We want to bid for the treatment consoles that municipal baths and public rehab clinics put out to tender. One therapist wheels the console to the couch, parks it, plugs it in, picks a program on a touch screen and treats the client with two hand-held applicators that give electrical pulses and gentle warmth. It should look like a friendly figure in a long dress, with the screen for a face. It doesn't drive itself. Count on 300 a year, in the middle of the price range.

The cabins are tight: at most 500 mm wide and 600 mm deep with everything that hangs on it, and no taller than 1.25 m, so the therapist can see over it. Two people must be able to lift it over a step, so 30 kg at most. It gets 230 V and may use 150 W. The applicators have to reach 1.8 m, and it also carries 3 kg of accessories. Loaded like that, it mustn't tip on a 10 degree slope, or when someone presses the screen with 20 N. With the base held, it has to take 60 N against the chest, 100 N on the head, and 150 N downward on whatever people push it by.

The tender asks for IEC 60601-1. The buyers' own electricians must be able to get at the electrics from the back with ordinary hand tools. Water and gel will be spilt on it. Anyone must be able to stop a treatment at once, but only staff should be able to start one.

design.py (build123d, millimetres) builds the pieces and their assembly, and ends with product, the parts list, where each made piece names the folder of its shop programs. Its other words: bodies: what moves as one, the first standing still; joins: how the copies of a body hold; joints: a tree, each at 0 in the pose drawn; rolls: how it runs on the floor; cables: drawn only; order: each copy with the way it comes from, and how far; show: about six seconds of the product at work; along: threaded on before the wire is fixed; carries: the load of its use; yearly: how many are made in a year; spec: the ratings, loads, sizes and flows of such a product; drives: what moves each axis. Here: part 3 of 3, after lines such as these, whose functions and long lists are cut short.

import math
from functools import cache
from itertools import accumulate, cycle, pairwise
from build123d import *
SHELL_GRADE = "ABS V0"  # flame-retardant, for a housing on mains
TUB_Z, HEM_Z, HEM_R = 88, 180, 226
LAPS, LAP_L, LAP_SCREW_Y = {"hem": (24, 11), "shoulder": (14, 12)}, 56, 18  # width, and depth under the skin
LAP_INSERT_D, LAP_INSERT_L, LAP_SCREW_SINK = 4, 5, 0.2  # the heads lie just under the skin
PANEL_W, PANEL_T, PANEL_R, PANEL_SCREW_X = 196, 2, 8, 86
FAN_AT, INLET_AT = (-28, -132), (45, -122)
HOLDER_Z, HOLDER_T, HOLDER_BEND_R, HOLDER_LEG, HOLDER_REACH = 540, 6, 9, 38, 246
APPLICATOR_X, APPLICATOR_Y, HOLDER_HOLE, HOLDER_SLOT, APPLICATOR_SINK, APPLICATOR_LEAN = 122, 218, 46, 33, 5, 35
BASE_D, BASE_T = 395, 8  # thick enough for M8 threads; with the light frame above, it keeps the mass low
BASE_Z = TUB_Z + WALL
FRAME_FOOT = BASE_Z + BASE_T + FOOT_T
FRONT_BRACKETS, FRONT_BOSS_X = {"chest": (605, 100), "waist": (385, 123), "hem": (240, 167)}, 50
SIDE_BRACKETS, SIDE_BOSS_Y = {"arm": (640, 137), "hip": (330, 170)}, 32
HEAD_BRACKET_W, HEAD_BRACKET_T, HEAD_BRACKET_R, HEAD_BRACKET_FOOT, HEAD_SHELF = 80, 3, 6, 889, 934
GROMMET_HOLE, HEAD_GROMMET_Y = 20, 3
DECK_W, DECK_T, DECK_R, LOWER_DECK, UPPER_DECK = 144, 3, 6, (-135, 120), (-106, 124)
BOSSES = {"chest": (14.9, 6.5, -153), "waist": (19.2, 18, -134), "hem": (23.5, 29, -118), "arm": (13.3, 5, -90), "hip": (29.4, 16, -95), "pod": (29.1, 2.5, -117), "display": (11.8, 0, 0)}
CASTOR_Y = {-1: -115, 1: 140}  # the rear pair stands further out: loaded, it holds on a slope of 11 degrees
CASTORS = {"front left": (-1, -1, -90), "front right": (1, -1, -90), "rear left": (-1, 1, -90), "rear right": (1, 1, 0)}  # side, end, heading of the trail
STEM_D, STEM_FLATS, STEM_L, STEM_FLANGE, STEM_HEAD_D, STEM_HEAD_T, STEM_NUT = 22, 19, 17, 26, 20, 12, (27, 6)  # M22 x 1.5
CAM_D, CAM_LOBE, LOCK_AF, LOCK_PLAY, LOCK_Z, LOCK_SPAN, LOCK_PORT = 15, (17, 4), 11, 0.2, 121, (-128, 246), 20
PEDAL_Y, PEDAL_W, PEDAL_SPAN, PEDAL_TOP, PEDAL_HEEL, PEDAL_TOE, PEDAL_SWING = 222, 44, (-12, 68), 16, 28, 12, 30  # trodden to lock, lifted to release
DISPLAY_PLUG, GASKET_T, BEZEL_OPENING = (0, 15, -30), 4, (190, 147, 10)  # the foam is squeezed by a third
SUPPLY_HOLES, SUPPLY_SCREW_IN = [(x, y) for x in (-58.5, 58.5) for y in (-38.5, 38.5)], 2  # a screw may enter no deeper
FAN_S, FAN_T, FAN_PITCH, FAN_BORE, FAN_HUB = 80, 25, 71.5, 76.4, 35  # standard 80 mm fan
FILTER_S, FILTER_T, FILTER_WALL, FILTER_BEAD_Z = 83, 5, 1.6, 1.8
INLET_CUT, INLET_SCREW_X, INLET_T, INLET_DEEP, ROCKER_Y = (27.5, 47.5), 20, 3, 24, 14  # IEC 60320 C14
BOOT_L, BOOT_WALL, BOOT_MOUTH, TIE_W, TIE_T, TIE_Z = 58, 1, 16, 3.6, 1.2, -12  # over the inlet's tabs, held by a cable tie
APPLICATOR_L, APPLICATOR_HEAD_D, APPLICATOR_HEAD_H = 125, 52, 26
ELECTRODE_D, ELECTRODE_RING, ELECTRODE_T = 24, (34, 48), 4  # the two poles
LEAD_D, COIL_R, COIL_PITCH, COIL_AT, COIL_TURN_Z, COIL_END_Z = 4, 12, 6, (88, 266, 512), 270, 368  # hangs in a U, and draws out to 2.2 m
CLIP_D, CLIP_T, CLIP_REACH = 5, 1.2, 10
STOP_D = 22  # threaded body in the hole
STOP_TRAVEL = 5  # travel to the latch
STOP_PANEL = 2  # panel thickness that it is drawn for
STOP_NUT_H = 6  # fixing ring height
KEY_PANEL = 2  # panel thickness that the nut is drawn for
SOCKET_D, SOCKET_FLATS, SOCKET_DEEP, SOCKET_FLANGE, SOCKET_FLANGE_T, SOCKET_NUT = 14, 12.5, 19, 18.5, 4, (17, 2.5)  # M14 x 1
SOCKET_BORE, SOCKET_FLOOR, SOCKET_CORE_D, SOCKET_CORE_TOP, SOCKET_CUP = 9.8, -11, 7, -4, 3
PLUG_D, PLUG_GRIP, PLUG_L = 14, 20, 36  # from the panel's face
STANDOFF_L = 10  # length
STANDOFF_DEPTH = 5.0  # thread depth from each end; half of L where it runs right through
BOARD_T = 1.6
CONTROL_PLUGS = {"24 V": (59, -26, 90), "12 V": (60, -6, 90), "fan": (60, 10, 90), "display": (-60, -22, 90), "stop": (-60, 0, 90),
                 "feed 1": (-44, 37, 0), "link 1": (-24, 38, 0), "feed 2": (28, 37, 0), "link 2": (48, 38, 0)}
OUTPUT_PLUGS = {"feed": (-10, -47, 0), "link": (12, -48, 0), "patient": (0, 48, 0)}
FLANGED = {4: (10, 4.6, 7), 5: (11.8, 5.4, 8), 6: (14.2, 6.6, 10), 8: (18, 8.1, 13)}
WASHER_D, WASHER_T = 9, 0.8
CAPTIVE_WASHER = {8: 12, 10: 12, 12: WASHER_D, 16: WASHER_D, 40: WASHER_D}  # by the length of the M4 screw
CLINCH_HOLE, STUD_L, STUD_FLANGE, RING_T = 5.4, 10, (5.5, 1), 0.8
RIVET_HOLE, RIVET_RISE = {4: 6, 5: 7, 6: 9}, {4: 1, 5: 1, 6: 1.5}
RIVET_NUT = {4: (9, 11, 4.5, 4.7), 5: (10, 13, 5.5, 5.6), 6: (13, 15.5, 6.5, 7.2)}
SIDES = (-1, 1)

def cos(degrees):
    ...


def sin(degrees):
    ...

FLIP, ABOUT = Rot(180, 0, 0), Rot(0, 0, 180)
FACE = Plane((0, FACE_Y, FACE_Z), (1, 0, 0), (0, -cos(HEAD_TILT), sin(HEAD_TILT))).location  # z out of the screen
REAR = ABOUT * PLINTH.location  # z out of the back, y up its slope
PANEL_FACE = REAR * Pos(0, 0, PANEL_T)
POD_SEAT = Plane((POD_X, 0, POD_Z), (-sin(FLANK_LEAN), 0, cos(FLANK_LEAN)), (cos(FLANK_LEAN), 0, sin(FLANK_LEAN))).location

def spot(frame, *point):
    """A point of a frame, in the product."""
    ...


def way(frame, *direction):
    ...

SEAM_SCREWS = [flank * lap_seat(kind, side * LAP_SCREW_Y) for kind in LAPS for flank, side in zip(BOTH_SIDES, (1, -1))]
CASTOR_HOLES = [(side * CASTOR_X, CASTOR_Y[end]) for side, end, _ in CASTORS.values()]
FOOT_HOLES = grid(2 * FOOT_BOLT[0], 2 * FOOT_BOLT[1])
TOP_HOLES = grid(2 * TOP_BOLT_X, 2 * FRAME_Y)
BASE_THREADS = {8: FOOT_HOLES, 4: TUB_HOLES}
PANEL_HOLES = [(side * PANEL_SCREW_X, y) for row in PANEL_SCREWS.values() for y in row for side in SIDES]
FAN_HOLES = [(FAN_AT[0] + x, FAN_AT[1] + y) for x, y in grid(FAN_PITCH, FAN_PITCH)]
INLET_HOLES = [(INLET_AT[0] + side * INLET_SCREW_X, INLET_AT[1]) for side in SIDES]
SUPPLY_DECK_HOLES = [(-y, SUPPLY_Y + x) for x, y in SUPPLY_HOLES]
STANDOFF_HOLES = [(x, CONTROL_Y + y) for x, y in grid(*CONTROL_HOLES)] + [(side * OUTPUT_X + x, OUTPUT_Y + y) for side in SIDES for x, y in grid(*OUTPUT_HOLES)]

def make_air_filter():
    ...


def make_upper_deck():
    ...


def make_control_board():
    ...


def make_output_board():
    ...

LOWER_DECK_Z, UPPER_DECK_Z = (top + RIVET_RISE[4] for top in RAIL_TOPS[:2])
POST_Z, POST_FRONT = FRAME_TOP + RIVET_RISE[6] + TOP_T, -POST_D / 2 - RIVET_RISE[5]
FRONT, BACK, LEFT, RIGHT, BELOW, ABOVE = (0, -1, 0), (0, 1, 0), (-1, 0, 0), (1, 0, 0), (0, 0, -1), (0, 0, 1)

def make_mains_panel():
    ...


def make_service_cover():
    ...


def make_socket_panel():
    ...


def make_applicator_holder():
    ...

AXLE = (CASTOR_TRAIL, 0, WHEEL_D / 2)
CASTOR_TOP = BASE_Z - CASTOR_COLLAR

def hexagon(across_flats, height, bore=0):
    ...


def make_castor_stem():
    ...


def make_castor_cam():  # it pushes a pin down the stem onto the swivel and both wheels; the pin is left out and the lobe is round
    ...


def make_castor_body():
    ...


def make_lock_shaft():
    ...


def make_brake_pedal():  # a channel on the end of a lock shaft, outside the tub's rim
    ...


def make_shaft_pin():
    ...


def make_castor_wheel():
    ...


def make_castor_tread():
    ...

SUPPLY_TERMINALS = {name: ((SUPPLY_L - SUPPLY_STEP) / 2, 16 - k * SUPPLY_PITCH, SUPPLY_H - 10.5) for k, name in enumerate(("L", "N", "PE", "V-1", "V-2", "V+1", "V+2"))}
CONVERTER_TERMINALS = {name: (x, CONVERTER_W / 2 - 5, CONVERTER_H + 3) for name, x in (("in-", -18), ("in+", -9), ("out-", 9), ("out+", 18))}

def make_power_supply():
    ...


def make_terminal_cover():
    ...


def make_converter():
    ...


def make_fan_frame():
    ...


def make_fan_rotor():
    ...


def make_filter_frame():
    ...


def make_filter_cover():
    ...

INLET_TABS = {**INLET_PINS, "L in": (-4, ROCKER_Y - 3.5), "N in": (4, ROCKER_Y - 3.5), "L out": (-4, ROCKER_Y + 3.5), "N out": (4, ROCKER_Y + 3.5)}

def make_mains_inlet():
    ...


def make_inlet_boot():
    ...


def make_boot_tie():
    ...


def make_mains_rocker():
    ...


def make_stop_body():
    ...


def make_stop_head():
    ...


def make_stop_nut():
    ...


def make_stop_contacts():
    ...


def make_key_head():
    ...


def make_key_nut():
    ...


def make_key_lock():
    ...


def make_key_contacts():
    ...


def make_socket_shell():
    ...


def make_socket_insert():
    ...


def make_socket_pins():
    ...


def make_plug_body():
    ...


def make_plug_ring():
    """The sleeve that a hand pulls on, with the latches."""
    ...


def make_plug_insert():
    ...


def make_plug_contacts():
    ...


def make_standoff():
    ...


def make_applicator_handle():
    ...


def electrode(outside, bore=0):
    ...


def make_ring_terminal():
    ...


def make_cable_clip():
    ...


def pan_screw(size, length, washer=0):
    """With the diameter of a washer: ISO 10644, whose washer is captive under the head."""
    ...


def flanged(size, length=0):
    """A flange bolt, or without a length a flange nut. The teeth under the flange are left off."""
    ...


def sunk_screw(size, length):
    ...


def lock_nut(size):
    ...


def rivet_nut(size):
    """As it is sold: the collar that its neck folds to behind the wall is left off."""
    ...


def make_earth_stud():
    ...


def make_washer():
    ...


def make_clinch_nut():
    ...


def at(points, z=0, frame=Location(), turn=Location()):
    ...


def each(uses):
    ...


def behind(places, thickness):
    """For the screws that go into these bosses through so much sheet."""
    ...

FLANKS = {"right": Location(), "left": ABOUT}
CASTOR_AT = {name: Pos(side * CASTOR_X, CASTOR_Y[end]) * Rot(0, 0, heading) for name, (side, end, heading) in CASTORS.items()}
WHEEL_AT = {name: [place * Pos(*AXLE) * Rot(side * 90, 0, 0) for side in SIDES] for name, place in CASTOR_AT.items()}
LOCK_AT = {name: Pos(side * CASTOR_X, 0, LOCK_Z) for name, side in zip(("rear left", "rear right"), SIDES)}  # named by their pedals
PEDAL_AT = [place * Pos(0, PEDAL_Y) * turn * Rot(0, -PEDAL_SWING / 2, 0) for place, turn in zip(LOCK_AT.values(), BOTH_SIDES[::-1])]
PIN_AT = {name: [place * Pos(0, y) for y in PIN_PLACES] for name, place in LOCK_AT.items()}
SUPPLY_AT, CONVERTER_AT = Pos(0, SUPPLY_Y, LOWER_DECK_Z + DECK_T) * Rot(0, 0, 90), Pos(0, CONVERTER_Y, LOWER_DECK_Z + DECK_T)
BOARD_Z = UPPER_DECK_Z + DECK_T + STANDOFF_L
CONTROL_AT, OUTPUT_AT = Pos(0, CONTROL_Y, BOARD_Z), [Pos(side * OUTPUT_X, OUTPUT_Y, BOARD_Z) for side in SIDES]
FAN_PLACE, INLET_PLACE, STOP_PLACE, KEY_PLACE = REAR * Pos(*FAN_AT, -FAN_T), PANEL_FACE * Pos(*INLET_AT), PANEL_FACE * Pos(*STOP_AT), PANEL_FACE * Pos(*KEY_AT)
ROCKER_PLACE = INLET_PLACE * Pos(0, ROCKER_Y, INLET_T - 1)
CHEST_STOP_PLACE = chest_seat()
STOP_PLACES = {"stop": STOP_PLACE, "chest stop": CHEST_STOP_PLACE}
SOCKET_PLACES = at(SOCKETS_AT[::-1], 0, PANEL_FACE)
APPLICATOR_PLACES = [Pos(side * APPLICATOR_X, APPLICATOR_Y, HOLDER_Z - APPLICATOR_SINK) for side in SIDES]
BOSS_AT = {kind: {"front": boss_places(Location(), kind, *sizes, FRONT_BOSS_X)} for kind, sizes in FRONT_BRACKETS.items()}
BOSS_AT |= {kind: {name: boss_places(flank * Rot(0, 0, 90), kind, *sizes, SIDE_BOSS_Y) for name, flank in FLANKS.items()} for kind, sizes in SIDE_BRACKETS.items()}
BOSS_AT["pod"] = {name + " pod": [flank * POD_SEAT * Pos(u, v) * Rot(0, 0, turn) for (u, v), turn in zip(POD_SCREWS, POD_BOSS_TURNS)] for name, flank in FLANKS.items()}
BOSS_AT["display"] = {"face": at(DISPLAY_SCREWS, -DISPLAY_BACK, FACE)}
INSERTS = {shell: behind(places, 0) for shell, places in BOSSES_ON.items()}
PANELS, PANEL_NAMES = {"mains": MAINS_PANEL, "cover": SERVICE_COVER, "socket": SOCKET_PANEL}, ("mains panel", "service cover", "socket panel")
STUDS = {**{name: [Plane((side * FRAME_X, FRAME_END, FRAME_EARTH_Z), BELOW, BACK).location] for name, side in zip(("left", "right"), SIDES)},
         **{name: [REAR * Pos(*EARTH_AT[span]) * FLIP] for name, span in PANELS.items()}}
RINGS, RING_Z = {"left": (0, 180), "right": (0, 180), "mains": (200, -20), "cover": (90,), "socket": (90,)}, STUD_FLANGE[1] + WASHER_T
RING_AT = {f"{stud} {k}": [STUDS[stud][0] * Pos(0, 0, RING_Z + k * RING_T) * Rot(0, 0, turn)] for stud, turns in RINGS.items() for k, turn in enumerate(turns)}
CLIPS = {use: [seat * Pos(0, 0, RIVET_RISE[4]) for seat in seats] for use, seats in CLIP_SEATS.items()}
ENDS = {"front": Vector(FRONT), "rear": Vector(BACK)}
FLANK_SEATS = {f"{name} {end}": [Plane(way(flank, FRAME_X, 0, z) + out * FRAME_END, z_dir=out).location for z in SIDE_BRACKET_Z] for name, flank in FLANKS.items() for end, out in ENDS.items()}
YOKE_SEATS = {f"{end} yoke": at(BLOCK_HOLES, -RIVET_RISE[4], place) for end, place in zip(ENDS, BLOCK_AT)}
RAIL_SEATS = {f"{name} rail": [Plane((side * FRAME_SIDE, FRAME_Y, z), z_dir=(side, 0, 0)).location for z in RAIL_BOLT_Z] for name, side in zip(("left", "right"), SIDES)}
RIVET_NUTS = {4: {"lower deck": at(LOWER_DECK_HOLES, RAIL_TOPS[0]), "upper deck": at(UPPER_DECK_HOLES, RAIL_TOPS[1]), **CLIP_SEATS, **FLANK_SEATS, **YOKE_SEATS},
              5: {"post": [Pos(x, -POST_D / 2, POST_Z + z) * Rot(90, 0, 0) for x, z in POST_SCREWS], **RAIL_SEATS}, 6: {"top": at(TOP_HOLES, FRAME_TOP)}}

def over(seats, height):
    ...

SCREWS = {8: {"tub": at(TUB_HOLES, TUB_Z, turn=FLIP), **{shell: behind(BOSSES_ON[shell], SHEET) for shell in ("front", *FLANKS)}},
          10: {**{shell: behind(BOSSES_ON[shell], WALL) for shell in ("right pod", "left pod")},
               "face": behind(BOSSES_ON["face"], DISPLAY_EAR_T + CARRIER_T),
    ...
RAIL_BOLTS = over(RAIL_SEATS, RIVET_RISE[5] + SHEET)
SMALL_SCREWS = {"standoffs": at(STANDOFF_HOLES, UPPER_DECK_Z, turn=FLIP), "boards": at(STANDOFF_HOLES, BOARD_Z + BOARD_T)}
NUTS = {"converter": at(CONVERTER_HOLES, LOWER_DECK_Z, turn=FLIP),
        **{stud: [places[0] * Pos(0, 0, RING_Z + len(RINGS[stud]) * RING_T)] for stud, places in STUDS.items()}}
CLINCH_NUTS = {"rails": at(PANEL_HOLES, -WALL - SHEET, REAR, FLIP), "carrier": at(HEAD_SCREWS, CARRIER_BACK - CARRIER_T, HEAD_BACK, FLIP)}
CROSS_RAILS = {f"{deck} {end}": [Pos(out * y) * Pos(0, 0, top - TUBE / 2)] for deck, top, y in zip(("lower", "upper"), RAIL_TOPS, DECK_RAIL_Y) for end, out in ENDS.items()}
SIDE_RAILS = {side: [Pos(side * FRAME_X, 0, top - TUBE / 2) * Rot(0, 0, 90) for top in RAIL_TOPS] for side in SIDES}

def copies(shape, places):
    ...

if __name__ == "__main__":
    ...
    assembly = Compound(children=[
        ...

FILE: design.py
        Pos(0, 0, UPPER_DECK_Z) * make_upper_deck(),  # Upper deck-1
        SUPPLY_AT * make_power_supply(),  # Power supply-1
        SUPPLY_AT * make_terminal_cover(),  # Terminal cover-1
        CONVERTER_AT * make_converter(),  # Converter-1
        CONTROL_AT * make_control_board(),  # Control board-1
        *copies(make_output_board(), OUTPUT_AT),  # Output board
        *copies(make_standoff(), at(STANDOFF_HOLES, UPPER_DECK_Z + DECK_T)),  # Standoff
        REAR * make_mains_panel(),  # Mains panel-1
        REAR * make_service_cover(),  # Service cover-1
        REAR * make_socket_panel(),  # Socket panel-1
        Location() * make_applicator_holder(),  # Applicator holder-1
        FAN_PLACE * make_fan_frame(),  # Fan frame-1
        FAN_PLACE * make_fan_rotor(),  # Fan rotor-1
        PANEL_FACE * Pos(*FAN_AT) * make_air_filter(),  # Air filter-1
        PANEL_FACE * Pos(*FAN_AT) * make_filter_frame(),  # Filter frame-1
        PANEL_FACE * Pos(*FAN_AT) * make_filter_cover(),  # Filter cover-1
        INLET_PLACE * make_mains_inlet(),  # Mains inlet-1
        REAR * Pos(*INLET_AT) * make_inlet_boot(),  # Inlet boot-1
        REAR * Pos(*INLET_AT) * make_boot_tie(),  # Boot tie-1
        ROCKER_PLACE * Rot(0, -9, 0) * make_mains_rocker(),  # Mains rocker-1
        *copies(make_stop_body(), STOP_PLACES.values()),  # Stop body
        *copies(make_stop_head(), STOP_PLACES.values()),  # Stop button
        *copies(make_stop_contacts(), STOP_PLACES.values()),  # Stop contacts
        *copies(make_stop_nut(), STOP_PLACES.values()),  # Stop nut
        KEY_PLACE * make_key_head(),  # Key switch body-1
        KEY_PLACE * make_key_lock(),  # Key-1
        KEY_PLACE * make_key_contacts(),  # Key switch contacts-1
        KEY_PLACE * make_key_nut(),  # Key switch nut-1
        *copies(make_socket_shell(), SOCKET_PLACES),  # Socket shell
        *copies(make_socket_insert(), SOCKET_PLACES),  # Socket insert
        *copies(make_socket_pins(), SOCKET_PLACES),  # Socket pins
        *copies(hexagon(*SOCKET_NUT, SOCKET_D), behind(SOCKET_PLACES, PANEL_T)),  # Socket nut
        *copies(make_plug_body(), SOCKET_PLACES),  # Plug body
        *copies(make_plug_ring(), SOCKET_PLACES),  # Plug ring
        *copies(make_plug_insert(), SOCKET_PLACES),  # Plug insert
        *copies(make_plug_contacts(), SOCKET_PLACES),  # Plug contacts
        *copies(make_applicator_handle(), APPLICATOR_PLACES),  # Applicator handle
        *copies(electrode(ELECTRODE_D), APPLICATOR_PLACES),  # Centre electrode
        *copies(electrode(*ELECTRODE_RING[::-1]), APPLICATOR_PLACES),  # Ring electrode
        *copies(make_castor_stem(), at(CASTOR_HOLES)),  # Castor stem
        *copies(make_castor_cam(), at(CASTOR_HOLES, LOCK_Z)),  # Castor cam
        *copies(make_castor_body(), CASTOR_AT.values()),  # Castor body
        *copies(make_lock_shaft(), [place * Rot(-90, 0, 0) for place in LOCK_AT.values()]),  # Lock shaft
        *copies(make_brake_pedal(), PEDAL_AT),  # Brake pedal
        *copies(make_shaft_pin(), each(PIN_AT)),  # Shaft pin
        *copies(make_castor_wheel(), each(WHEEL_AT)),  # Castor wheel
        *copies(make_castor_tread(), each(WHEEL_AT)),  # Castor tread
        *copies(make_earth_stud(), each(STUDS)),  # Earth stud
        *copies(make_washer(), [place * Pos(0, 0, STUD_FLANGE[1]) for place in each(STUDS)]),  # Washer M4
        *copies(make_ring_terminal(), each(RING_AT)),  # Ring terminal
        *copies(make_cable_clip(), each(CLIPS)),  # Cable clip
        *copies(make_clinch_nut(), each(CLINCH_NUTS)),  # Clinch nut
        *copies(rivet_nut(4), each(RIVET_NUTS[4])),  # Rivet nut M4
        *copies(rivet_nut(5), each(RIVET_NUTS[5])),  # Rivet nut M5
        *copies(rivet_nut(6), each(RIVET_NUTS[6])),  # Rivet nut M6
        *copies(pan_screw(4, 8, CAPTIVE_WASHER[8]), each(SCREWS[8])),  # Screw M4x8
        *copies(pan_screw(4, 10, CAPTIVE_WASHER[10]), each(SCREWS[10])),  # Screw M4x10
        *copies(pan_screw(4, 12, CAPTIVE_WASHER[12]), each(SCREWS[12])),  # Screw M4x12
        *copies(pan_screw(4, 16, CAPTIVE_WASHER[16]), each(SCREWS[16])),  # Screw M4x16
        *copies(pan_screw(4, 40, CAPTIVE_WASHER[40]), each(SCREWS[40])),  # Screw M4x40
        *copies(sunk_screw(3, 8), [place * Pos(0, 0, -LAP_SCREW_SINK) for place in SEAM_SCREWS]),  # Seam screw
        *copies(pan_screw(3, 6), each(SMALL_SCREWS)),  # Screw M3x6
        *copies(pan_screw(3, DECK_T + SUPPLY_SCREW_IN), at(SUPPLY_DECK_HOLES, LOWER_DECK_Z, turn=FLIP)),  # Supply screw
        *copies(sunk_screw(4, 40), at(FAN_HOLES, FILTER_T, PANEL_FACE)),  # Fan screw
        *copies(sunk_screw(3, 10), at(INLET_HOLES, INLET_T, PANEL_FACE)),  # Inlet screw
        *copies(lock_nut(3), at(INLET_HOLES, 0, REAR, FLIP)),  # Lock nut M3
        *copies(lock_nut(4), at(FAN_HOLES, -FAN_T, REAR, FLIP)),  # Lock nut M4
        *copies(flanged(4), each(NUTS)),  # Flange nut
        *copies(flanged(5, 16), over(RIVET_NUTS[5], RIVET_RISE[5] + HEAD_BRACKET_T)["post"]),  # Post bolt
        *copies(flanged(5, 16), each(RAIL_BOLTS)),  # Rail bolt
        *copies(flanged(6, 20), at(TOP_HOLES, POST_Z)),  # Top bolt
        *copies(flanged(8, 12), at(FOOT_HOLES, FRAME_FOOT)),  # Frame bolt
    ])


# ---------------------------------------------------------------- the product
def named(piece, *numbers):
    return [f"{piece}-{n}" for n in numbers]


def first(piece, count):
    return named(piece, *range(1, count + 1))


def used(piece, uses, *wanted):
    """The names of a piece's copies that serve these uses."""
    serves = [use for use, places in uses.items() for _ in places]
    return [f"{piece}-{n}" for n, use in enumerate(serves, 1) if use in wanted]


def made(name, material, finish):
    return {name: {"folder": name.lower().replace(" ", "_"), "material": material, "finish": finish}}


def unit(sold_as, parts):
    return {name: {"bought": sold_as, "material": material, "finish": finish, "grams": grams, **({"threads": threads} if threads else {})}
            for name, (material, finish, grams, *threads) in parts.items()}


def thread(male, d, pitch, start, end, x=0, y=0):
    return {"male": male, "d": d, "pitch": pitch, "from": [x, y, start], "to": [x, y, end]}


BLUE, WHITE, POWDER = "#0a7ea4 paint", "#f2f2f4 plastic", "white paint"  # the blue is metallic under a clear coat, and the white paint is powder
CASTOR = "medical twin-wheel castor 75, 75 kg, central locking with brake on wheels and swivel, cam with detents at 30 degrees for an 11 hexagon shaft, stem M22 x 1.5 with flats"
PIECES = {}
for names, material, finish in (
        (("Front dress", "Rear dress", "Pod"), SHELL_GRADE, BLUE),
        (("Base tub", "Side panel", "Yoke half", "Head shell", "Head bezel", "Face panel", "Hem strip"), SHELL_GRADE, WHITE),
        (("Yoke block", "Neck collar", "Hem lap", "Shoulder lap", *(f"{kind.title()} boss" for kind in BOSSES)), "ABS", WHITE),
        (("Badge",), "acrylic", "#1652a6 plastic"),
        (("Display gasket", "Pod tape", "Air filter"), "foam", "black foam"),
        (("Lower deck", "Upper deck"), "phenolic laminate", "#c2b040 plastic"),
        (("Control board", "Output board"), "FR4", "green plastic"),
        (("Base plate", "Frame foot", "Upright", "Rear upright", "Cross rail", "Top rail", "Side rail", "Top plate", "Neck post"), "mild steel S235", POWDER),
        (("Lock shaft",), "structural steel S355", "zinc steel"),
        (("Brake pedal",), "steel DC01", "zinc steel"),
        (("Head bracket",), "structural steel S355", POWDER),
        (("Applicator holder",), "aluminium 5052-H32", POWDER),
        ((*(f"{kind.title()} bracket" for kind in (*FRONT_BRACKETS, *SIDE_BRACKETS)), "Right rear rail", "Left rear rail", "Display carrier",
          "Mains panel", "Service cover", "Socket panel"), "steel DC01", POWDER)):
    for name in names:
        PIECES |= made(name, material, finish)
PIECES |= {name: {"bought": standard} for name, standard in {  # the M3 pan-head screws go in with thread locker
    "Insert": "INSERT M4x6", "Lap insert": "INSERT M3x5", "Seam screw": "ISO10642 M3x8", "Clinch nut": "CLINCH M4", "Washer M4": "ISO7089 M4", "Lock nut M3": "ISO10511 M3", "Lock nut M4": "ISO10511 M4",
    "Screw M3x6": "ISO7045 M3x6", "Supply screw": "ISO7045 M3x5", "Fan screw": "ISO10642 M4x40", "Inlet screw": "ISO10642 M3x10"}.items()}
for length in SCREWS:
    PIECES |= unit(f"pan-head screw with captive washer of {CAPTIVE_WASHER[length]} and nylon locking patch, ISO 10644, M4 x {length}",
                   {f"Screw M4x{length}": ("steel", "zinc steel", 0.2 + CAPTIVE_WASHER[length] / 10 + length / 12, thread(True, 4, 0.7, 0, WASHER_T - length))})
PITCH = {4: 0.7, 5: 0.8, 6: 1, 8: 1.25}
for name, size, length, grams in (("Post bolt", 5, 16, 4.9), ("Rail bolt", 5, 16, 4.9), ("Top bolt", 6, 20, 8.5), ("Frame bolt", 8, 12, 14)):  # their teeth cut the coat, and so earth what they hold
    PIECES |= unit(f"serrated hex flange bolt M{size} x {length}, class 8.8, zinc plated, DIN 6921", {name: ("steel", "zinc steel", grams, thread(True, size, PITCH[size], 0, -length))})
for size, grams in ((4, 1.4), (5, 2), (6, 4.3)):
    end = RIVET_RISE[size] - RIVET_NUT[size][1]
    PIECES |= unit(f"blind rivet nut M{size}, flat head, sheet 0.5-3, steel",
                   {f"Rivet nut M{size}": ("steel", "zinc steel", grams, thread(False, size, PITCH[size], end + RIVET_NUT[size][2], end))})

for sold_as, parts in {
    CASTOR: {"Castor stem": ("steel", "zinc steel", 105, thread(True, STEM_D, 1.5, BASE_Z, BASE_Z + STEM_L)), "Castor cam": ("steel", "zinc steel", 8),
             "Castor body": ("PA6", "#f1efe6 plastic", 95), "Castor wheel": ("PA6", "#e6e6e2 plastic", 52), "Castor tread": ("polyurethane", "#3c3c3a plastic", 23)},
    "thin lock nut M22 x 1.5, 27 across flats, 6 high, with locking patch": {"Castor nut": ("steel", "zinc steel", 12, thread(False, STEM_D, 1.5, 0, STEM_NUT[1]))},
    "slotted spring pin ISO 8752 3 x 20, heavy duty, 6.32 kN": {"Shaft pin": ("spring steel", "oiled spring steel", 0.66)},
    "closed-cell EPDM foam cord 7, self-adhesive, 460 long": {"Neckline seal": ("foam", "grey foam", 3)},
    "closed-cell EPDM foam cord 7, self-adhesive, 450 long": {"Nape seal": ("foam", "grey foam", 3)},
    "nylon cable tie 3.6 x 200, as a clamp": {"Boot tie": ("PA6", "black plastic", 0.8)},
    "insulating boot for a C14 inlet module, 58 long, flame-retardant": {"Inlet boot": ("TPE", "black rubber", 11)},
    "weld stud M4 x 10, ISO 13918 PT, steel 4.8, copper plated": {"Earth stud": ("mild steel S235", "copper", 0.9, thread(True, 4, PITCH[4], 2, STUD_L))},
    "8 inch TFT touch display module 800 x 600, 5 V TTL serial, 12 V 0.9 A": {"Display screen": ("glass", "#06286a plastic", 170), "Display module": ("steel", "zinc steel", 430)},
    "enclosed medical power supply 230 V to 24 V 150 W, 6.5 A, 159 x 97 x 30": {
        "Power supply": ("aluminium", "aluminium", 480, *(thread(False, 3, 0.5, 0, SUPPLY_SCREW_IN, x, y) for x, y in SUPPLY_HOLES)),
        "Terminal cover": ("PC", "clear", 2)},
    "DC-DC converter 24 V to 12 V 3 A, potted, screw terminals": {"Converter": ("aluminium", "aluminium", 110)},
    "axial fan 80 x 80 x 25, brushless motor 24 V 2.2 W, 64 m3/h": {"Fan frame": ("PBT", "black plastic", 52), "Fan rotor": ("PBT", "black plastic", 28)},
    "finger guard with filter frame and snap-on cover, 80 mm": {"Filter frame": ("ABS", "black plastic", 11), "Filter cover": ("ABS", "black plastic", 9)},
    "IEC appliance inlet with switch and fuse, C14, 10 A, screwed, fuse link 5 x 20 T2A": {"Mains inlet": ("PA6", "black plastic", 28), "Mains rocker": ("PC", "red plastic", 1.5)},
    "emergency stop button 22 mm, 40 mm head, twist release, 1 NC": {
        "Stop body": ("PA6", "yellow plastic", 14, thread(True, STOP_D, 1.5, -13, -0.5)), "Stop button": ("PA6", "red plastic", 14),
        "Stop contacts": ("PA6", "grey plastic", 17), "Stop nut": ("PA6", "grey plastic", 4, thread(False, STOP_D, 1.5, -STOP_PANEL - STOP_NUT_H, -STOP_PANEL))},
    "key switch for a 22 mm hole, 2 positions, 1 NO 3 A, contact carrier keyed on the barrel": {
        "Key switch body": ("PA6", "black plastic", 12, thread(True, 22, 1.5, -KEY_PANEL, -16)), "Key": ("zinc", "chrome", 24),
        "Key switch contacts": ("PA6", "grey plastic", 20), "Key switch nut": ("PA6", "grey plastic", 2.5, thread(False, 22, 1.5, -KEY_PANEL, -KEY_PANEL - 5))},
    "medical push-pull panel socket of plastic, size 1P, M14 x 1, 6 touch-proof female contacts, 250 V, 6 A, tested at 1500 V": {
        "Socket shell": ("PPSU", "grey plastic", 3, thread(True, SOCKET_D, 1, 0, -SOCKET_DEEP)), "Socket insert": ("PPSU", "black plastic", 0.6),
        "Socket pins": ("brass", "brass", 1), "Socket nut": ("brass", "nickel", 2, thread(False, SOCKET_D, 1, 0, SOCKET_NUT[1]))},
    "medical push-pull plug of plastic with latches and cable collet, size 1P, 6 male contacts, 4 mm cable, 250 V, 6 A": {
        "Plug body": ("PPSU", "grey plastic", 3.2), "Plug ring": ("PPSU", "grey plastic", 1.7),
        "Plug insert": ("PPSU", "black plastic", 0.5), "Plug contacts": ("brass", "brass", 0.6)},
    "therapy applicator with two pulse electrodes, 12 V 5 W warming pad, thermistor, thermal fuse and a coiled lead that draws out to 2.2 m": {
        "Applicator handle": ("ABS", WHITE, 230), "Centre electrode": ("stainless steel 316", "chrome", 14), "Ring electrode": ("stainless steel 316", "chrome", 28)},
    "hexagon standoff M3 x 10, female-female, 5.5 across flats, brass": {"Standoff": ("brass", "brass", 1.76, *(thread(False, 3, 0.5, end, STANDOFF_DEPTH) for end in (0, STANDOFF_L)))},
    "crimp ring terminal M4, 1.5-2.5 mm2": {"Ring terminal": ("copper", "tin", 0.8)},
    "nylon P-clip 5 mm, 10 wide, M4": {"Cable clip": ("PA6", "black plastic", 0.8)},
    "rubber grommet for a 20 mm hole, 20 x 15, 3 mm panel": {"Grommet": ("rubber", "black rubber", 2.2)},
    "serrated flange nut M4, class 8, zinc plated": {"Flange nut": ("steel", "zinc steel", 1.5, thread(False, 4, 0.7, 0, FLANGED[4][1]))},
}.items():
    PIECES |= unit(sold_as, parts)
PIECES["Shaft pin"]["flexible"] = True
PIECES["Base plate"]["threads"] = [thread(False, size, PITCH[size], 0, BASE_T, x, y) for size, places in BASE_THREADS.items() for x, y in places]


def hinge(name, on, frame, point, axis, **more):
    return {"name": name, "type": "hinge", "on": on, "moves": name, "at": list(spot(frame, *point)), "axis": list(way(frame, *axis)), **more}


BODIES, JOINTS, CASTOR_PARTS = {"frame": ["Base plate-1"]}, [], []
for n, (name, place) in enumerate(CASTOR_AT.items(), 1):
    swivel, housing = f"{name} swivel", f"Castor body-{n}"
    BODIES[swivel] = [housing]
    JOINTS.append(hinge(swivel, "frame", place, (0, 0, CASTOR_TOP), (0, 0, 1)))
    parts = [f"Castor stem-{n}", f"Castor cam-{n}", housing]
    for k, letter in enumerate("ab", 2 * n - 1):
        BODIES[f"{name} wheel {letter}"] = [f"Castor wheel-{k}", f"Castor tread-{k}"]
        JOINTS.append(hinge(f"{name} wheel {letter}", swivel, place, AXLE, (0, 1, 0)))
        parts += BODIES[f"{name} wheel {letter}"]
    CASTOR_PARTS.append(parts)
for n, ((name, place), side) in enumerate(zip(LOCK_AT.items(), SIDES), 1):
    BODIES[f"{name} brake"] = [f"Lock shaft-{n}", f"Brake pedal-{n}", *named("Castor cam", n, n + 2), *used("Shaft pin", PIN_AT, name)]
    JOINTS.append(hinge(f"{name} brake", "frame", place, (0, CASTOR_Y[1], 0), (0, side, 0), range=[0, PEDAL_SWING], holds_by=[f"Castor cam-{n + 2}", f"Castor stem-{n + 2}"]))
BODIES |= {"fan": ["Fan rotor-1"], "mains switch": ["Mains rocker-1"], "key": ["Key-1"], "stop": ["Stop button-1"], "chest stop": ["Stop button-2"]}
JOINTS += [hinge("fan", "frame", FAN_PLACE, (0, 0, 0), (0, 0, 1)),
           hinge("mains switch", "frame", ROCKER_PLACE, (0, 0, 0), (0, 1, 0), range=[0, 18], holds_by=["Mains rocker-1", "Mains inlet-1"]),
           hinge("key", "frame", KEY_PLACE, (0, 0, 0), (0, 0, -1), range=[0, 90], holds_by=["Key-1", "Key switch body-1"]),
           *(hinge(name, "frame", place, (0, 0, 20), (0, 0, -1), type="slide", range=[0, STOP_TRAVEL], holds_by=[f"Stop button-{n}", f"Stop body-{n}"])
             for n, (name, place) in enumerate(STOP_PLACES.items(), 1))]  # a twist lets it go
for n, place in enumerate(APPLICATOR_PLACES, 1):
    BODIES[f"applicator {n}"] = [f"Applicator handle-{n}", f"Centre electrode-{n}", f"Ring electrode-{n}"]
    JOINTS.append(hinge(f"applicator {n}", "frame", place, (0, 0, 0), (0, sin(APPLICATOR_LEAN), cos(APPLICATOR_LEAN)), type="slide", range=[0, APPLICATOR_L + 15], loose=True))  # free on its lead once out of the holder

SHELL_OF = {"front": "Front dress-1", "right": "Side panel-1", "left": "Side panel-2", "right pod": "Pod-1", "left pod": "Pod-2", "face": "Head bezel-1"}
BOSSES_OF = {shell: [name for kind, uses in BOSS_AT.items() for name in used(f"{kind.title()} boss", uses, shell)] for shell in SHELL_OF}
INSERTS_OF = {shell: used("Insert", INSERTS, shell) for shell in INSERTS}
RAILS = ("Left rear rail-1", "Right rear rail-1")
POSTS = {"left front": "Upright-1", "right front": "Upright-2", "left rear": "Rear upright-1", "right rear": "Rear upright-2"}
FRONT_POSTS, REAR_POSTS, LEFT_POSTS, RIGHT_POSTS = ([post for corner, post in POSTS.items() if word in corner] for word in ("front", "rear", "left", "right"))
LOWER_RAILS, FRONT_WEBS = used("Cross rail", CROSS_RAILS, "lower front", "lower rear"), [f"{kind.title()} bracket-1" for kind in FRONT_BRACKETS]
WELDED_TO = {**dict.fromkeys(["Frame foot-2", *used("Cross rail", CROSS_RAILS, "upper front"), "Top rail-1", *FRONT_WEBS], FRONT_POSTS),
             **dict.fromkeys(["Frame foot-1", *used("Cross rail", CROSS_RAILS, "upper rear"), "Top rail-2"], REAR_POSTS),
             **dict.fromkeys(used("Side rail", SIDE_RAILS, -1), LEFT_POSTS), **dict.fromkeys(used("Side rail", SIDE_RAILS, 1), RIGHT_POSTS),
             **dict.fromkeys(LOWER_RAILS, [used("Side rail", SIDE_RAILS, side)[0] for side in SIDES]),
             "Neck post-1": ["Top plate-1"], "Brake pedal-1": ["Lock shaft-1"], "Brake pedal-2": ["Lock shaft-2"]}
STUD_HOSTS = (*REAR_POSTS, "Mains panel-1", "Service cover-1", "Socket panel-1")
# The tubes that each use's rivet nuts sit in, by turns
RIVET_HOSTS = {"lower deck": LOWER_RAILS, "upper deck": used("Cross rail", CROSS_RAILS, "upper front", "upper rear"), "top": first("Top rail", 2), "post": ["Neck post-1"],
               "feed": [POSTS["right front"]], "display": [POSTS["left front"]], "mains": [POSTS["left rear"]], **{corner: [post] for corner, post in POSTS.items()},
               "front yoke": ["Top rail-1"], "rear yoke": ["Top rail-2"], "left rail": [POSTS["left rear"]], "right rail": [POSTS["right rear"]]}
LAP_NAMES = [name for kind in LAPS for name in first(f"{kind.title()} lap", 2)]
JOINS = [
    # MIG fillet welds on the frame, the post and the pedals; capacitor-discharge welds on the studs
    *([f"Earth stud-{n}", host, "weld"] for n, host in enumerate(STUD_HOSTS, 1)),
    *([piece, host, "weld"] for piece, hosts in WELDED_TO.items() for host in hosts),
    # Methacrylate adhesive on ABS; the badge and the foams are self-adhesive
    *([name, SHELL_OF[shell], "glue"] for shell, names in BOSSES_OF.items() for name in names),
    *([f"{piece}-{n}", f"{host}-{n}", "glue"] for piece, host in (("Yoke block", "Yoke half"), ("Pod tape", "Pod")) for n in (1, 2)),
    *([name, "Front dress-1", "glue"] for name in LAP_NAMES), ["Hem strip-1", "Base tub-1", "glue"], *(["Neck collar-1", half, "glue"] for half in first("Yoke half", 2)),
    ["Neckline seal-1", "Yoke half-1", "glue"], ["Nape seal-1", "Yoke half-2", "glue"],
    ["Yoke half-1", "Yoke half-2", "glue"], ["Face panel-1", "Head bezel-1", "glue"], ["Badge-1", "Face panel-1", "glue"], ["Display gasket-1", "Face panel-1", "glue"],
    *([pin, f"Lock shaft-{n}", "press"] for n, name in enumerate(PIN_AT, 1) for pin in used("Shaft pin", PIN_AT, name)), ["Inlet boot-1", "Mains inlet-1", "press"], ["Boot tie-1", "Inlet boot-1", "clamp"],
    # As they are sold
    ["Filter cover-1", "Filter frame-1", "snap"], *([f"Socket insert-{n}", f"Socket shell-{n}", "press"] for n in (1, 2)),
    *([f"Plug ring-{n}", f"Socket shell-{n}", "snap"] for n in (1, 2)),
    # Rivet nuts are upset behind the tube's wall by a pulling tool: crimp
    *([nut, host, "crimp"] for size, uses in RIVET_NUTS.items() for use in uses for nut, host in zip(used(f"Rivet nut M{size}", uses, use), cycle(RIVET_HOSTS[use]))),
    # The knurled inserts are melted in, and the nuts clinch themselves into the sheet: press
    *([insert, host, "press"] for shell, hosts in BOSSES_OF.items() for insert, host in zip(INSERTS_OF[shell], hosts)),
    *([f"Lap insert-{n}", host, "press"] for n, host in enumerate(LAP_NAMES, 1)),
    *([nut, RAILS[x < 0], "press"] for nut, (x, _) in zip(used("Clinch nut", CLINCH_NUTS, "rails"), PANEL_HOLES)),
    *([nut, "Display carrier-1", "press"] for nut in used("Clinch nut", CLINCH_NUTS, "carrier"))]


def put(names, come_from=(0, 0, 1), travel=60):
    return {"put": [names] if isinstance(names, str) else list(names), "from": list(come_from), "travel": travel}


def led(names, *path):
    return {"put": [names] if isinstance(names, str) else list(names), "path": [list(move) for move in path]}


def group(name, start, *steps):
    return {"group": name, "steps": [{"put": [start] if isinstance(start, str) else start}, *steps]}


def screws(*uses):
    return [name for length, places in SCREWS.items() for name in used(f"Screw M4x{length}", places, *uses)]


def rivet_steps(*uses):
    return [put(used(f"Rivet nut M{size}", seats, use), way(seats[use][0], 0, 0, 1), 40) for use in uses for size, seats in RIVET_NUTS.items() if use in seats]


def clip_steps(use):
    return [put(parts, way(CLIPS[use][0], 0, 0, 1), 40) for parts in (used("Cable clip", CLIPS, use), screws(use))]


def rail_steps(n, name):
    side = SIDES[n - 1]
    nuts = [nut for nut, (x, _) in zip(used("Clinch nut", CLINCH_NUTS, "rails"), PANEL_HOLES) if x * side < 0]
    return [group(name, RAILS[n - 1], put(nuts, IN, 15)), put(f"@{name}", (side, 0, 0), 100), put(used("Rail bolt", RAIL_BOLTS, name), (side, 0, 0))]


def lock_steps(n, name):
    return [group(f"{name} lock", f"Lock shaft-{n}", put(f"Brake pedal-{n}", BACK)), put(f"@{name} lock", BACK, 400), put(used("Shaft pin", PIN_AT, name))]


def stud_step(stud):
    return put(used("Earth stud", STUDS, stud), way(STUDS[stud][0], 0, 0, 1), 40)


def earth_steps(stud):
    stack = [used("Washer M4", STUDS, stud), *(used("Ring terminal", RING_AT, f"{stud} {k}") for k in range(len(RINGS[stud]))), used("Flange nut", NUTS, stud)]
    return [put(part, way(STUDS[stud][0], 0, 0, 1), 40) for part in stack]


def flank_steps(n, name):
    out, inward = way(FLANKS[name], 1, 0, 0), way(FLANKS[name], -1, 0, 0)
    under, pod = way(FLANKS[name] * POD_SEAT, 0, 0, -1), f"{name} pod"
    return [group(pod, f"Pod-{n}", put(BOSSES_OF[pod], under), put(INSERTS_OF[pod], under), put(f"Pod tape-{n}", under)),
            group(f"{name} flank", f"Side panel-{n}", put(BOSSES_OF[name], inward), put(INSERTS_OF[name], inward), put(f"@{pod}", -under, 100), put(screws(pod), under),
                  put([f"{kind.title()} bracket-{n}" for kind in SIDE_BRACKETS], inward, 100), put(screws(name), inward, 120)),
            put(f"@{name} flank", out, 150), *(put(screws(f"{name} {end}"), outward, 150) for end, outward in ENDS.items())]


OUT, IN, FORWARD, REARWARD = way(REAR, 0, 0, 1), way(REAR, 0, 0, -1), way(FACE, 0, 0, 1), way(FACE, 0, 0, -1)
ORDER = [
    group("frame", first("Frame foot", 2), put(POSTS.values()),
          put([*used("Cross rail", CROSS_RAILS, "upper front"), "Top rail-1"], FRONT), put([*used("Cross rail", CROSS_RAILS, "upper rear"), "Top rail-2"], BACK),
          put(used("Side rail", SIDE_RAILS, -1), LEFT), put(used("Side rail", SIDE_RAILS, 1), RIGHT), put(LOWER_RAILS), put(FRONT_WEBS, FRONT),
          stud_step("left"), stud_step("right"),  # here it is powder coated
          *rivet_steps("lower deck", "upper deck", "top", *CLIPS, *FLANK_SEATS, *YOKE_SEATS, *RAIL_SEATS),
          *earth_steps("left"), *earth_steps("right"), *(step for use in CLIPS for step in clip_steps(use)), *rail_steps(1, "left rail"), *rail_steps(2, "right rail")),
    {"put": ["Base tub-1"]}, put("Hem strip-1"), put("Base plate-1", travel=120), put(screws("tub"), BELOW),
    *(step for n, parts in enumerate(CASTOR_PARTS, 1) for step in (put(parts, BELOW, 80), put(f"Castor nut-{n}", travel=120))),
    *(step for n, name in enumerate(LOCK_AT, 1) for step in lock_steps(n, name)),
    put("@frame", travel=120), put(first("Frame bolt", 4), travel=600),
    group("lower deck", "Lower deck-1", put(["Power supply-1", "Terminal cover-1"]), put("Converter-1"), put(first("Supply screw", 4), BELOW),
          put(screws("converter")), put(used("Flange nut", NUTS, "converter"), BELOW)),
    led("@lower deck", (0, 0, 8), (0, 400, 0)), put(screws("lower deck"), travel=500),
    group("upper deck", "Upper deck-1", put(first("Standoff", len(STANDOFF_HOLES))), put(used("Screw M3x6", SMALL_SCREWS, "standoffs"), BELOW)),
    led("@upper deck", (0, 0, 8), (0, 400, 0)), put(screws("upper deck"), travel=260),
    led(["Control board-1", *first("Output board", 2)], (0, 0, 8), (0, 400, 0)), put(used("Screw M3x6", SMALL_SCREWS, "boards"), travel=260),
    group("neck post", "Top plate-1", put("Neck post-1"), *rivet_steps("post"), put("Grommet-1", BELOW)),
    put("@neck post"), put(first("Top bolt", 4)),
    group("front yoke", "Yoke half-1", put("Yoke block-1", BACK), put("Neckline seal-1", FRONT), put("Neck collar-1", BACK, 100)),
    group("rear yoke", "Yoke half-2", put("Yoke block-2", FRONT), put("Nape seal-1", BACK)),
    group("yoke", "@front yoke", put("@rear yoke", BACK)),
    put("@yoke", travel=300), *(put(screws(f"{end} yoke"), outward) for end, outward in ENDS.items()),
    *flank_steps(1, "right"), *flank_steps(2, "left"),
    put("Head shell-1", travel=150),
    group("head bracket", "Head bracket-1", put("Grommet-2")), led("@head bracket", (0, 0, 6), (0, -200, 0)), put(first("Post bolt", 4), FRONT, 80), put(screws("shell"), REARWARD),
    group("carrier", "Display carrier-1", put(used("Clinch nut", CLINCH_NUTS, "carrier"), FORWARD, 120)),
    group("face", "Head bezel-1", put("Face panel-1", FORWARD), put("Badge-1", FORWARD), put(BOSSES_OF["face"], REARWARD), put(INSERTS_OF["face"], REARWARD),
          put("Display gasket-1", REARWARD), put(["Display screen-1", "Display module-1"], REARWARD), put("@carrier", REARWARD), put(screws("face"), REARWARD)),
    put("@face", FORWARD, 160), put(screws("head"), REARWARD),
    *(group(name, name, put(f"Lap insert-{n}", way(place, 0, 0, 1), 20)) for n, (name, place) in enumerate(zip(LAP_NAMES, SEAM_SCREWS), 1)),
    group("front dress", "Front dress-1", put(BOSSES_OF["front"], BACK, 200), put(INSERTS_OF["front"], BACK, 200), *(put(f"@{name}", BACK) for name in LAP_NAMES),
          put(["Stop body-2", "Stop button-2"], way(CHEST_STOP_PLACE, 0, 0, 1)), *(put(part, way(CHEST_STOP_PLACE, 0, 0, -1)) for part in ("Stop nut-2", "Stop contacts-2"))),
    put("@front dress", FRONT, 260), put(screws("front"), BACK, 40),
    put("Rear dress-1", BACK, 260), *(put(f"Seam screw-{n}", way(place, 0, 0, 1), 30) for n, place in enumerate(SEAM_SCREWS, 1)),
    group("mains panel", "Mains panel-1", stud_step("mains"), *earth_steps("mains"),
          put(["Mains inlet-1", "Mains rocker-1"], OUT), put(first("Inlet screw", 2), OUT), put(first("Lock nut M3", 2), IN), put("Inlet boot-1", IN), put("Boot tie-1", IN),
          put(["Fan frame-1", "Fan rotor-1"], IN), put("Filter frame-1", OUT), put(first("Fan screw", 4), OUT), put(first("Lock nut M4", 4), IN),
          put("Air filter-1", OUT), put("Filter cover-1", OUT)),
    group("service cover", "Service cover-1", stud_step("cover"), *earth_steps("cover")),
    group("socket panel", "Socket panel-1", stud_step("socket"), *earth_steps("socket"), put(["Stop body-1", "Stop button-1"], OUT), put("Stop nut-1", IN), put("Stop contacts-1", IN),
          put(["Key switch body-1", "Key-1"], OUT), put("Key switch nut-1", IN), put("Key switch contacts-1", IN),
          *(put([f"Socket {part}-{n}" for part in ("shell", "insert", "pins")], OUT) for n in (1, 2)), put(first("Socket nut", 2), IN)),
    *(step for name in PANEL_NAMES for step in (put(f"@{name}", OUT, 100), put(screws(name), OUT, 100))),
    put("Applicator holder-1", OUT, 100), put(screws("holder"), OUT, 100),
    *(put([f"Plug {part}-{n}" for part in ("body", "ring", "insert", "contacts")], OUT, 100) for n in (1, 2)),
    *(led(BODIES[f"applicator {n}"], (0, 0, APPLICATOR_SINK + 1), (0, 80, 0)) for n in (1, 2))]


def wire(d, colour, *points, end_on="frame"):
    points = [Vector(p) for p in points]
    ways = [(points[min(k + 1, len(points) - 1)] - p).normalized() + (p - points[max(k - 1, 0)]).normalized() if 0 < k < len(points) - 1
            else points[1] - p if k == 0 else p - points[-2] for k, p in enumerate(points)]
    owners = ["frame"] * (len(points) - 2) + [end_on] * 2
    return {"d": d, "finish": f"{colour} plastic", "through": [[owner, list(p), list(w.normalized())] for owner, p, w in zip(owners, points, ways)]}


def leaving(frame, point, length):
    """A terminal, and a point on the straight that leads away from it along the frame's z."""
    return [spot(frame, *point), spot(frame * Pos(0, 0, length), *point)]


def plug(frame, plugs, name, across=0, length=22):
    x, y, turn = plugs[name]
    return leaving(frame, (x + across * cos(turn), y + across * sin(turn), BOARD_T), length)


def control(name, across=0, length=22):
    return plug(CONTROL_AT, CONTROL_PLUGS, name, across, length)


def supply(name, radius=12):
    """Out from under the terminal cover, and up."""
    x, y, z = SUPPLY_TERMINALS[name]
    return [spot(SUPPLY_AT, x + out, y, z - 1 + up) for out, up in ((0, 0), (12, 0), (12 + radius * sin(45), radius - radius * cos(45)), (12 + radius, radius))]


def converter(name, length=18):
    return leaving(CONVERTER_AT, CONVERTER_TERMINALS[name], length)


def inlet(name, length=-12):
    return leaving(INLET_PLACE, (*INLET_TABS[name], -INLET_DEEP - 8), length)


def ring(name):
    return [spot(RING_AT[name][0], x, 0, 2) for x in (14, 24)]


def contact(frame, side):
    """A wire entry at the upper or lower end of a contact block."""
    return [spot(frame, 0, side * y, z) for y, z in ((16, -38), (24, -38), (30, -48))]


def clipped(use, x=0, y=0):
    return [spot(place, x - CLIP_REACH, along, CLIP_D / 2 + CLIP_T + y) for place in CLIPS[use] for along in sorted((-12, -6, 6, 12), key=lambda v: way(place, 0, v, 0).Z)]


def riser(x, y, name, across, height):
    """Up the front right upright, and over to a plug of the control board."""
    foot, *_, last = clips = clipped("feed", x, y)
    end = control(name, across, height - 18 - BOARD_Z)
    return [foot + (-3, 5, -14), *clips, (last.X, last.Y, 450), (last.X - 5, last.Y + 10, height - 14), (last.X - 26, last.Y + 9, height), *end[::-1]]


def through_boot(name, x, y):
    """From a tab of the inlet, out of the boot's mouth."""
    return [*inlet(name, -5), *(spot(INLET_PLACE, x, y, -BOOT_L - out) for out in (-2, 6))]


def coil(side):
    """Down from the holder's edge, round a bend, and up toward the applicator."""
    top, end = Vector(side * COIL_AT[0], *COIL_AT[1:]), Vector(side * APPLICATOR_X, APPLICATOR_Y, COIL_END_Z)
    down, up = (Vector(p.X, p.Y, COIL_TURN_Z) for p in (top, end))
    middle = Wire([Edge.make_line(top, down), Edge.make_three_point_arc(down, (down + up) / 2 - (0, 0, (up - down).length / 2), up), Edge.make_line(up, end)])
    across, count = (up - down).cross(Vector(ABOVE)).normalized() * COIL_R, 4 * round(middle.length / COIL_PITCH)
    return [middle @ (k / count) + across * cos(90 * k) + (middle % (k / count)).cross(across) * sin(90 * k) for k in range(count + 1)]


# Rails and what hangs on them:
#   230 V, fuse T2A: inlet -> fuse -> two-pole rocker -> power supply (brown, blue, 1 mm2).
#   Earth, 1.5 mm2, green and yellow drawn as yellow: inlet -> mains panel -> frame -> supply; frame -> service cover; frame -> socket panel.
#   24 V 6.5 A, from the power supply: the converter (0.6 A) and the control board (1.3 A), each by a red and a black wire of 0.75 mm2; fan 0.1 A (relay K4; two cores).
#   12 V 3 A, from the converter, through the control board: display 0.9 A (relay K5; four cores with the serial pair, up the post).
#   5 V 0.5 A, made on the control board: microcontroller and buzzer.
#   Stop loop, 24 V: control board -> key switch -> stop button on the back -> stop button on the chest -> coil of main relay K1, which cuts both output boards; the controller must pull K1 in anew.
#   24 V 0.5 A to each output board (K1, then K2 or K3; two cores), and a four-core serial link to its optocouplers.
#   Isolated 12 V 0.8 A on each output board: pulses of a set current, from 0 to 75 mA in steps of 0.1 mA and at 60 V at most, between the two electrodes
#   of one applicator, and its warming pad and thermistor, by six cores through a plastic push-pull socket.
CABLES = [
    *(wire(2.4, colour, *inlet(pole, -6), spot(INLET_PLACE, side * 7, -3, -INLET_DEEP - 27), *inlet(f"{pole} in", -6)[::-1]) for pole, colour, side in (("L", "brown", -1), ("N", "blue", 1))),
    wire(2.4, "brown", *through_boot("L out", -2.5, 3), (-48, 96, 350), (-62, 85, 326), *clipped("mains", 1.2, 0.7)[::-1], (-66, 90, 254), (-38, 115, 250), *supply("L")[::-1]),
    wire(2.4, "blue", *through_boot("N out", 2.5, 3), (-53, 97, 350), (-65, 86, 326), *clipped("mains", -1.2, 0.7)[::-1], (-64, 84, 256), (-30, 109, 256), *supply("N")[::-1]),
    wire(3, "yellow", *through_boot("PE", 0, -3), (-36, 104, 346), (-22, 116, 336), (-17, 150, 334), (-15, 171, 336), *ring("mains 0")[::-1]),
    wire(3, "yellow", *ring("mains 1"), (-80, 168, 338), (-74, 140, 336), (-74, 112, 360), (-76, 104, 404), (-80, 94, 424), *ring("left 1")[::-1]),
    wire(3, "yellow", *ring("left 0"), (-79, 86, 348), (-72, 84, 322), *clipped("mains", 0, -1.1)[::-1], (-62, 80, 251), (-24, 99, 260), (-2, 117, 252), *supply("PE")[::-1]),
    wire(3, "yellow", *ring("right 0"), (78, 90, 349), (62, 104, 352), (54, 112, 384), (54, 128, 424), (58, 148, 468), *ring("cover 0")[::-1]),
    wire(3, "yellow", *ring("right 1"), (84, 96, 426), (80, 128, 466), (62, 118, 510), (56, 116, 545), *ring("socket 0")[::-1]),
    wire(2.2, "black", *supply("V-1"), (11, 115, 248), (4, 50, 254), (-14, -55, 258), *converter("in-")[::-1]),
    wire(2.2, "red", *supply("V+1"), (30, 115, 248), (20, 50, 256), (-4, -55, 262), *converter("in+")[::-1]),
    wire(2.2, "black", *supply("V-2"), (24, 117, 252), (56, 50, 262), (82, -16, 246), *riser(-1.1, 1.1, "24 V", 2, 496)),
    wire(2.2, "red", *supply("V+2"), (43, 115, 248), (62, 50, 256), (80, -16, 242), *riser(-1.1, -1.1, "24 V", -2, 492)),
    wire(2.2, "black", *converter("out-", 30), (36, -66, 266), (72, -42, 252), *riser(1.1, 1.1, "12 V", 1.25, 504)),
    wire(2.2, "yellow", *converter("out+", 26), (42, -68, 262), (72, -45, 249), *riser(1.1, -1.1, "12 V", -1.25, 500)),
    wire(CLIP_D, "grey", *control("display", length=12), (-68, -79, 494), *clipped("display"), (-66, -76, 602), (-46, -52, 620), (-14, -10, 636), (0, 0, 664), (0, 0, 700),
         (0, HEAD_GROMMET_Y, HEAD_SHELF - 20), (0, HEAD_GROMMET_Y, HEAD_SHELF + 8),
         *(spot(FACE, *point) for point in ((12, 2, -68), (38, 16, -82), (30, 22, -104), (-8, 24, -109), (-38, 22, -94), (-34, 18, -70), (-9, 16, -56))),  # slack to lift off the face
         *leaving(FACE, DISPLAY_PLUG, -8)[::-1]),
    wire(3, "black", *control("fan", length=30), (64, -10, 505), (66, 110, 500), (50, 148, 455), *[spot(FAN_PLACE, 0, FAN_S / 2 + y, 3) for y in (15, 0)]),
    wire(1.8, "orange", *control("stop", 1.25, 30), (-58, 20, 560), (-48, 70, 596), *contact(KEY_PLACE, -1)[::-1]),
    wire(1.8, "orange", *contact(KEY_PLACE, 1), (-30, 84, 650), (-16, 86, 640), (16, 86, 640), (30, 84, 650), *contact(STOP_PLACE, 1)[::-1]),
    wire(1.8, "orange", *contact(STOP_PLACE, -1), (44, 66, 594), (52, 20, 606), (66, -40, 632), *contact(CHEST_STOP_PLACE, -1)[::-1]),
    wire(1.8, "orange", *contact(CHEST_STOP_PLACE, 1), (-4, -56, 622), (-24, -52, 580), (-44, -56, 530), *control("stop", -1.25, 30)[::-1]),
]
for n, (place, socket, holder) in enumerate(zip(OUTPUT_AT, SOCKET_PLACES, APPLICATOR_PLACES), 1):
    for name, d in (("feed", 4), ("link", 3.5)):
        start, end = control(f"{name} {n}", length=22), plug(place, OUTPUT_PLUGS, name, length=22)
        middle, half = (start[1] + end[1]) / 2, (start[1] - end[1]) / 2
        CABLES.append(wire(d, "grey", *start, *(middle + half * cos(a) + Vector(0, 0, half.length * sin(a)) for a in (30, 60, 90, 120, 150)), *end[::-1]))
    CABLES.append(wire(5, "white", *plug(place, OUTPUT_PLUGS, "patient", length=40), (socket.position.X * 1.6, 98, 545), (socket.position.X * 1.1, 108, 584), *leaving(socket, (0, 0, -SOCKET_DEEP - SOCKET_CUP), -8)[::-1]))
    tail, side = spot(holder, 0, 0, -APPLICATOR_L), SIDES[n - 1]
    CABLES.append(wire(LEAD_D, "grey", *leaving(socket, (0, 0, PLUG_L - 10), 24), (side * 40, 226, 596), (side * 78, 240, 566), (side * COIL_AT[0], 256, 544), *coil(side),
                       tail + (0, 0, -18), tail, end_on=f"applicator {n}"))

TRAILING = {name: -90 - heading for name, (_, _, heading) in CASTORS.items()}  # how far each castor swivels when the console is pushed from the front

product = {
    "name": "Health service robot with screen head",
    "yearly": 300,
    "pieces": PIECES,
    "bodies": BODIES,
    "joins": JOINS,
    "joints": JOINTS,
    "drives": [{"joint": "fan", "by": ["Fan frame-1", "Fan rotor-1"], "rated": 0.003, "peak": 0.006, "speed": 18000}],
    "rolls": {"along": [0, 1, 0], "wheels": [[f"{name} wheel {letter}", BODIES[f"{name} wheel {letter}"][1]] for name in CASTORS for letter in "ab"]},
    "cables": CABLES,
    "order": ORDER,
    "carries": [{"on": ["Applicator holder-1"], "newtons": 30}],  # 3 kg of accessories
    "show": [{"move": {"rear right swivel": TRAILING["rear right"]}, "seconds": 0.5}, {"move": {"roll": 400}, "seconds": 1.5},
             {"move": {f"{name} swivel": TRAILING[name] + 180 for name in CASTORS}, "seconds": 1},
             {"move": {**{f"{name} brake": PEDAL_SWING for name in LOCK_AT}, "mains switch": 18, "key": 90}, "seconds": 0.7},
             {"light": True, "move": {"fan": 1440, "applicator 1": APPLICATOR_L + 15, "applicator 2": APPLICATOR_L + 15}, "seconds": 2},
             {"move": {"stop": STOP_TRAVEL}, "seconds": 0.4}],
    "spec": {"grams": 25000,
             "size": [2 * HEM_R, None, 1100], "volts": 230, "watts": 150,  # the supply's rating; it draws about 50 W
             # The touch is a load of use; the other three are what the parts must bear while the base is held
             "loads": [{"on": "Display screen-1", "newtons": 20, "way": list(REARWARD)}, {"on": "Front dress-1", "newtons": 60, "way": list(BACK), "at": [0, -120, 605]},
                       {"on": "Head bracket-1", "newtons": 100, "way": list(BACK)}, {"on": "Applicator holder-1", "newtons": 150, "way": list(BELOW), "at": [0, HOLDER_REACH - 6, HOLDER_Z]}]},
}
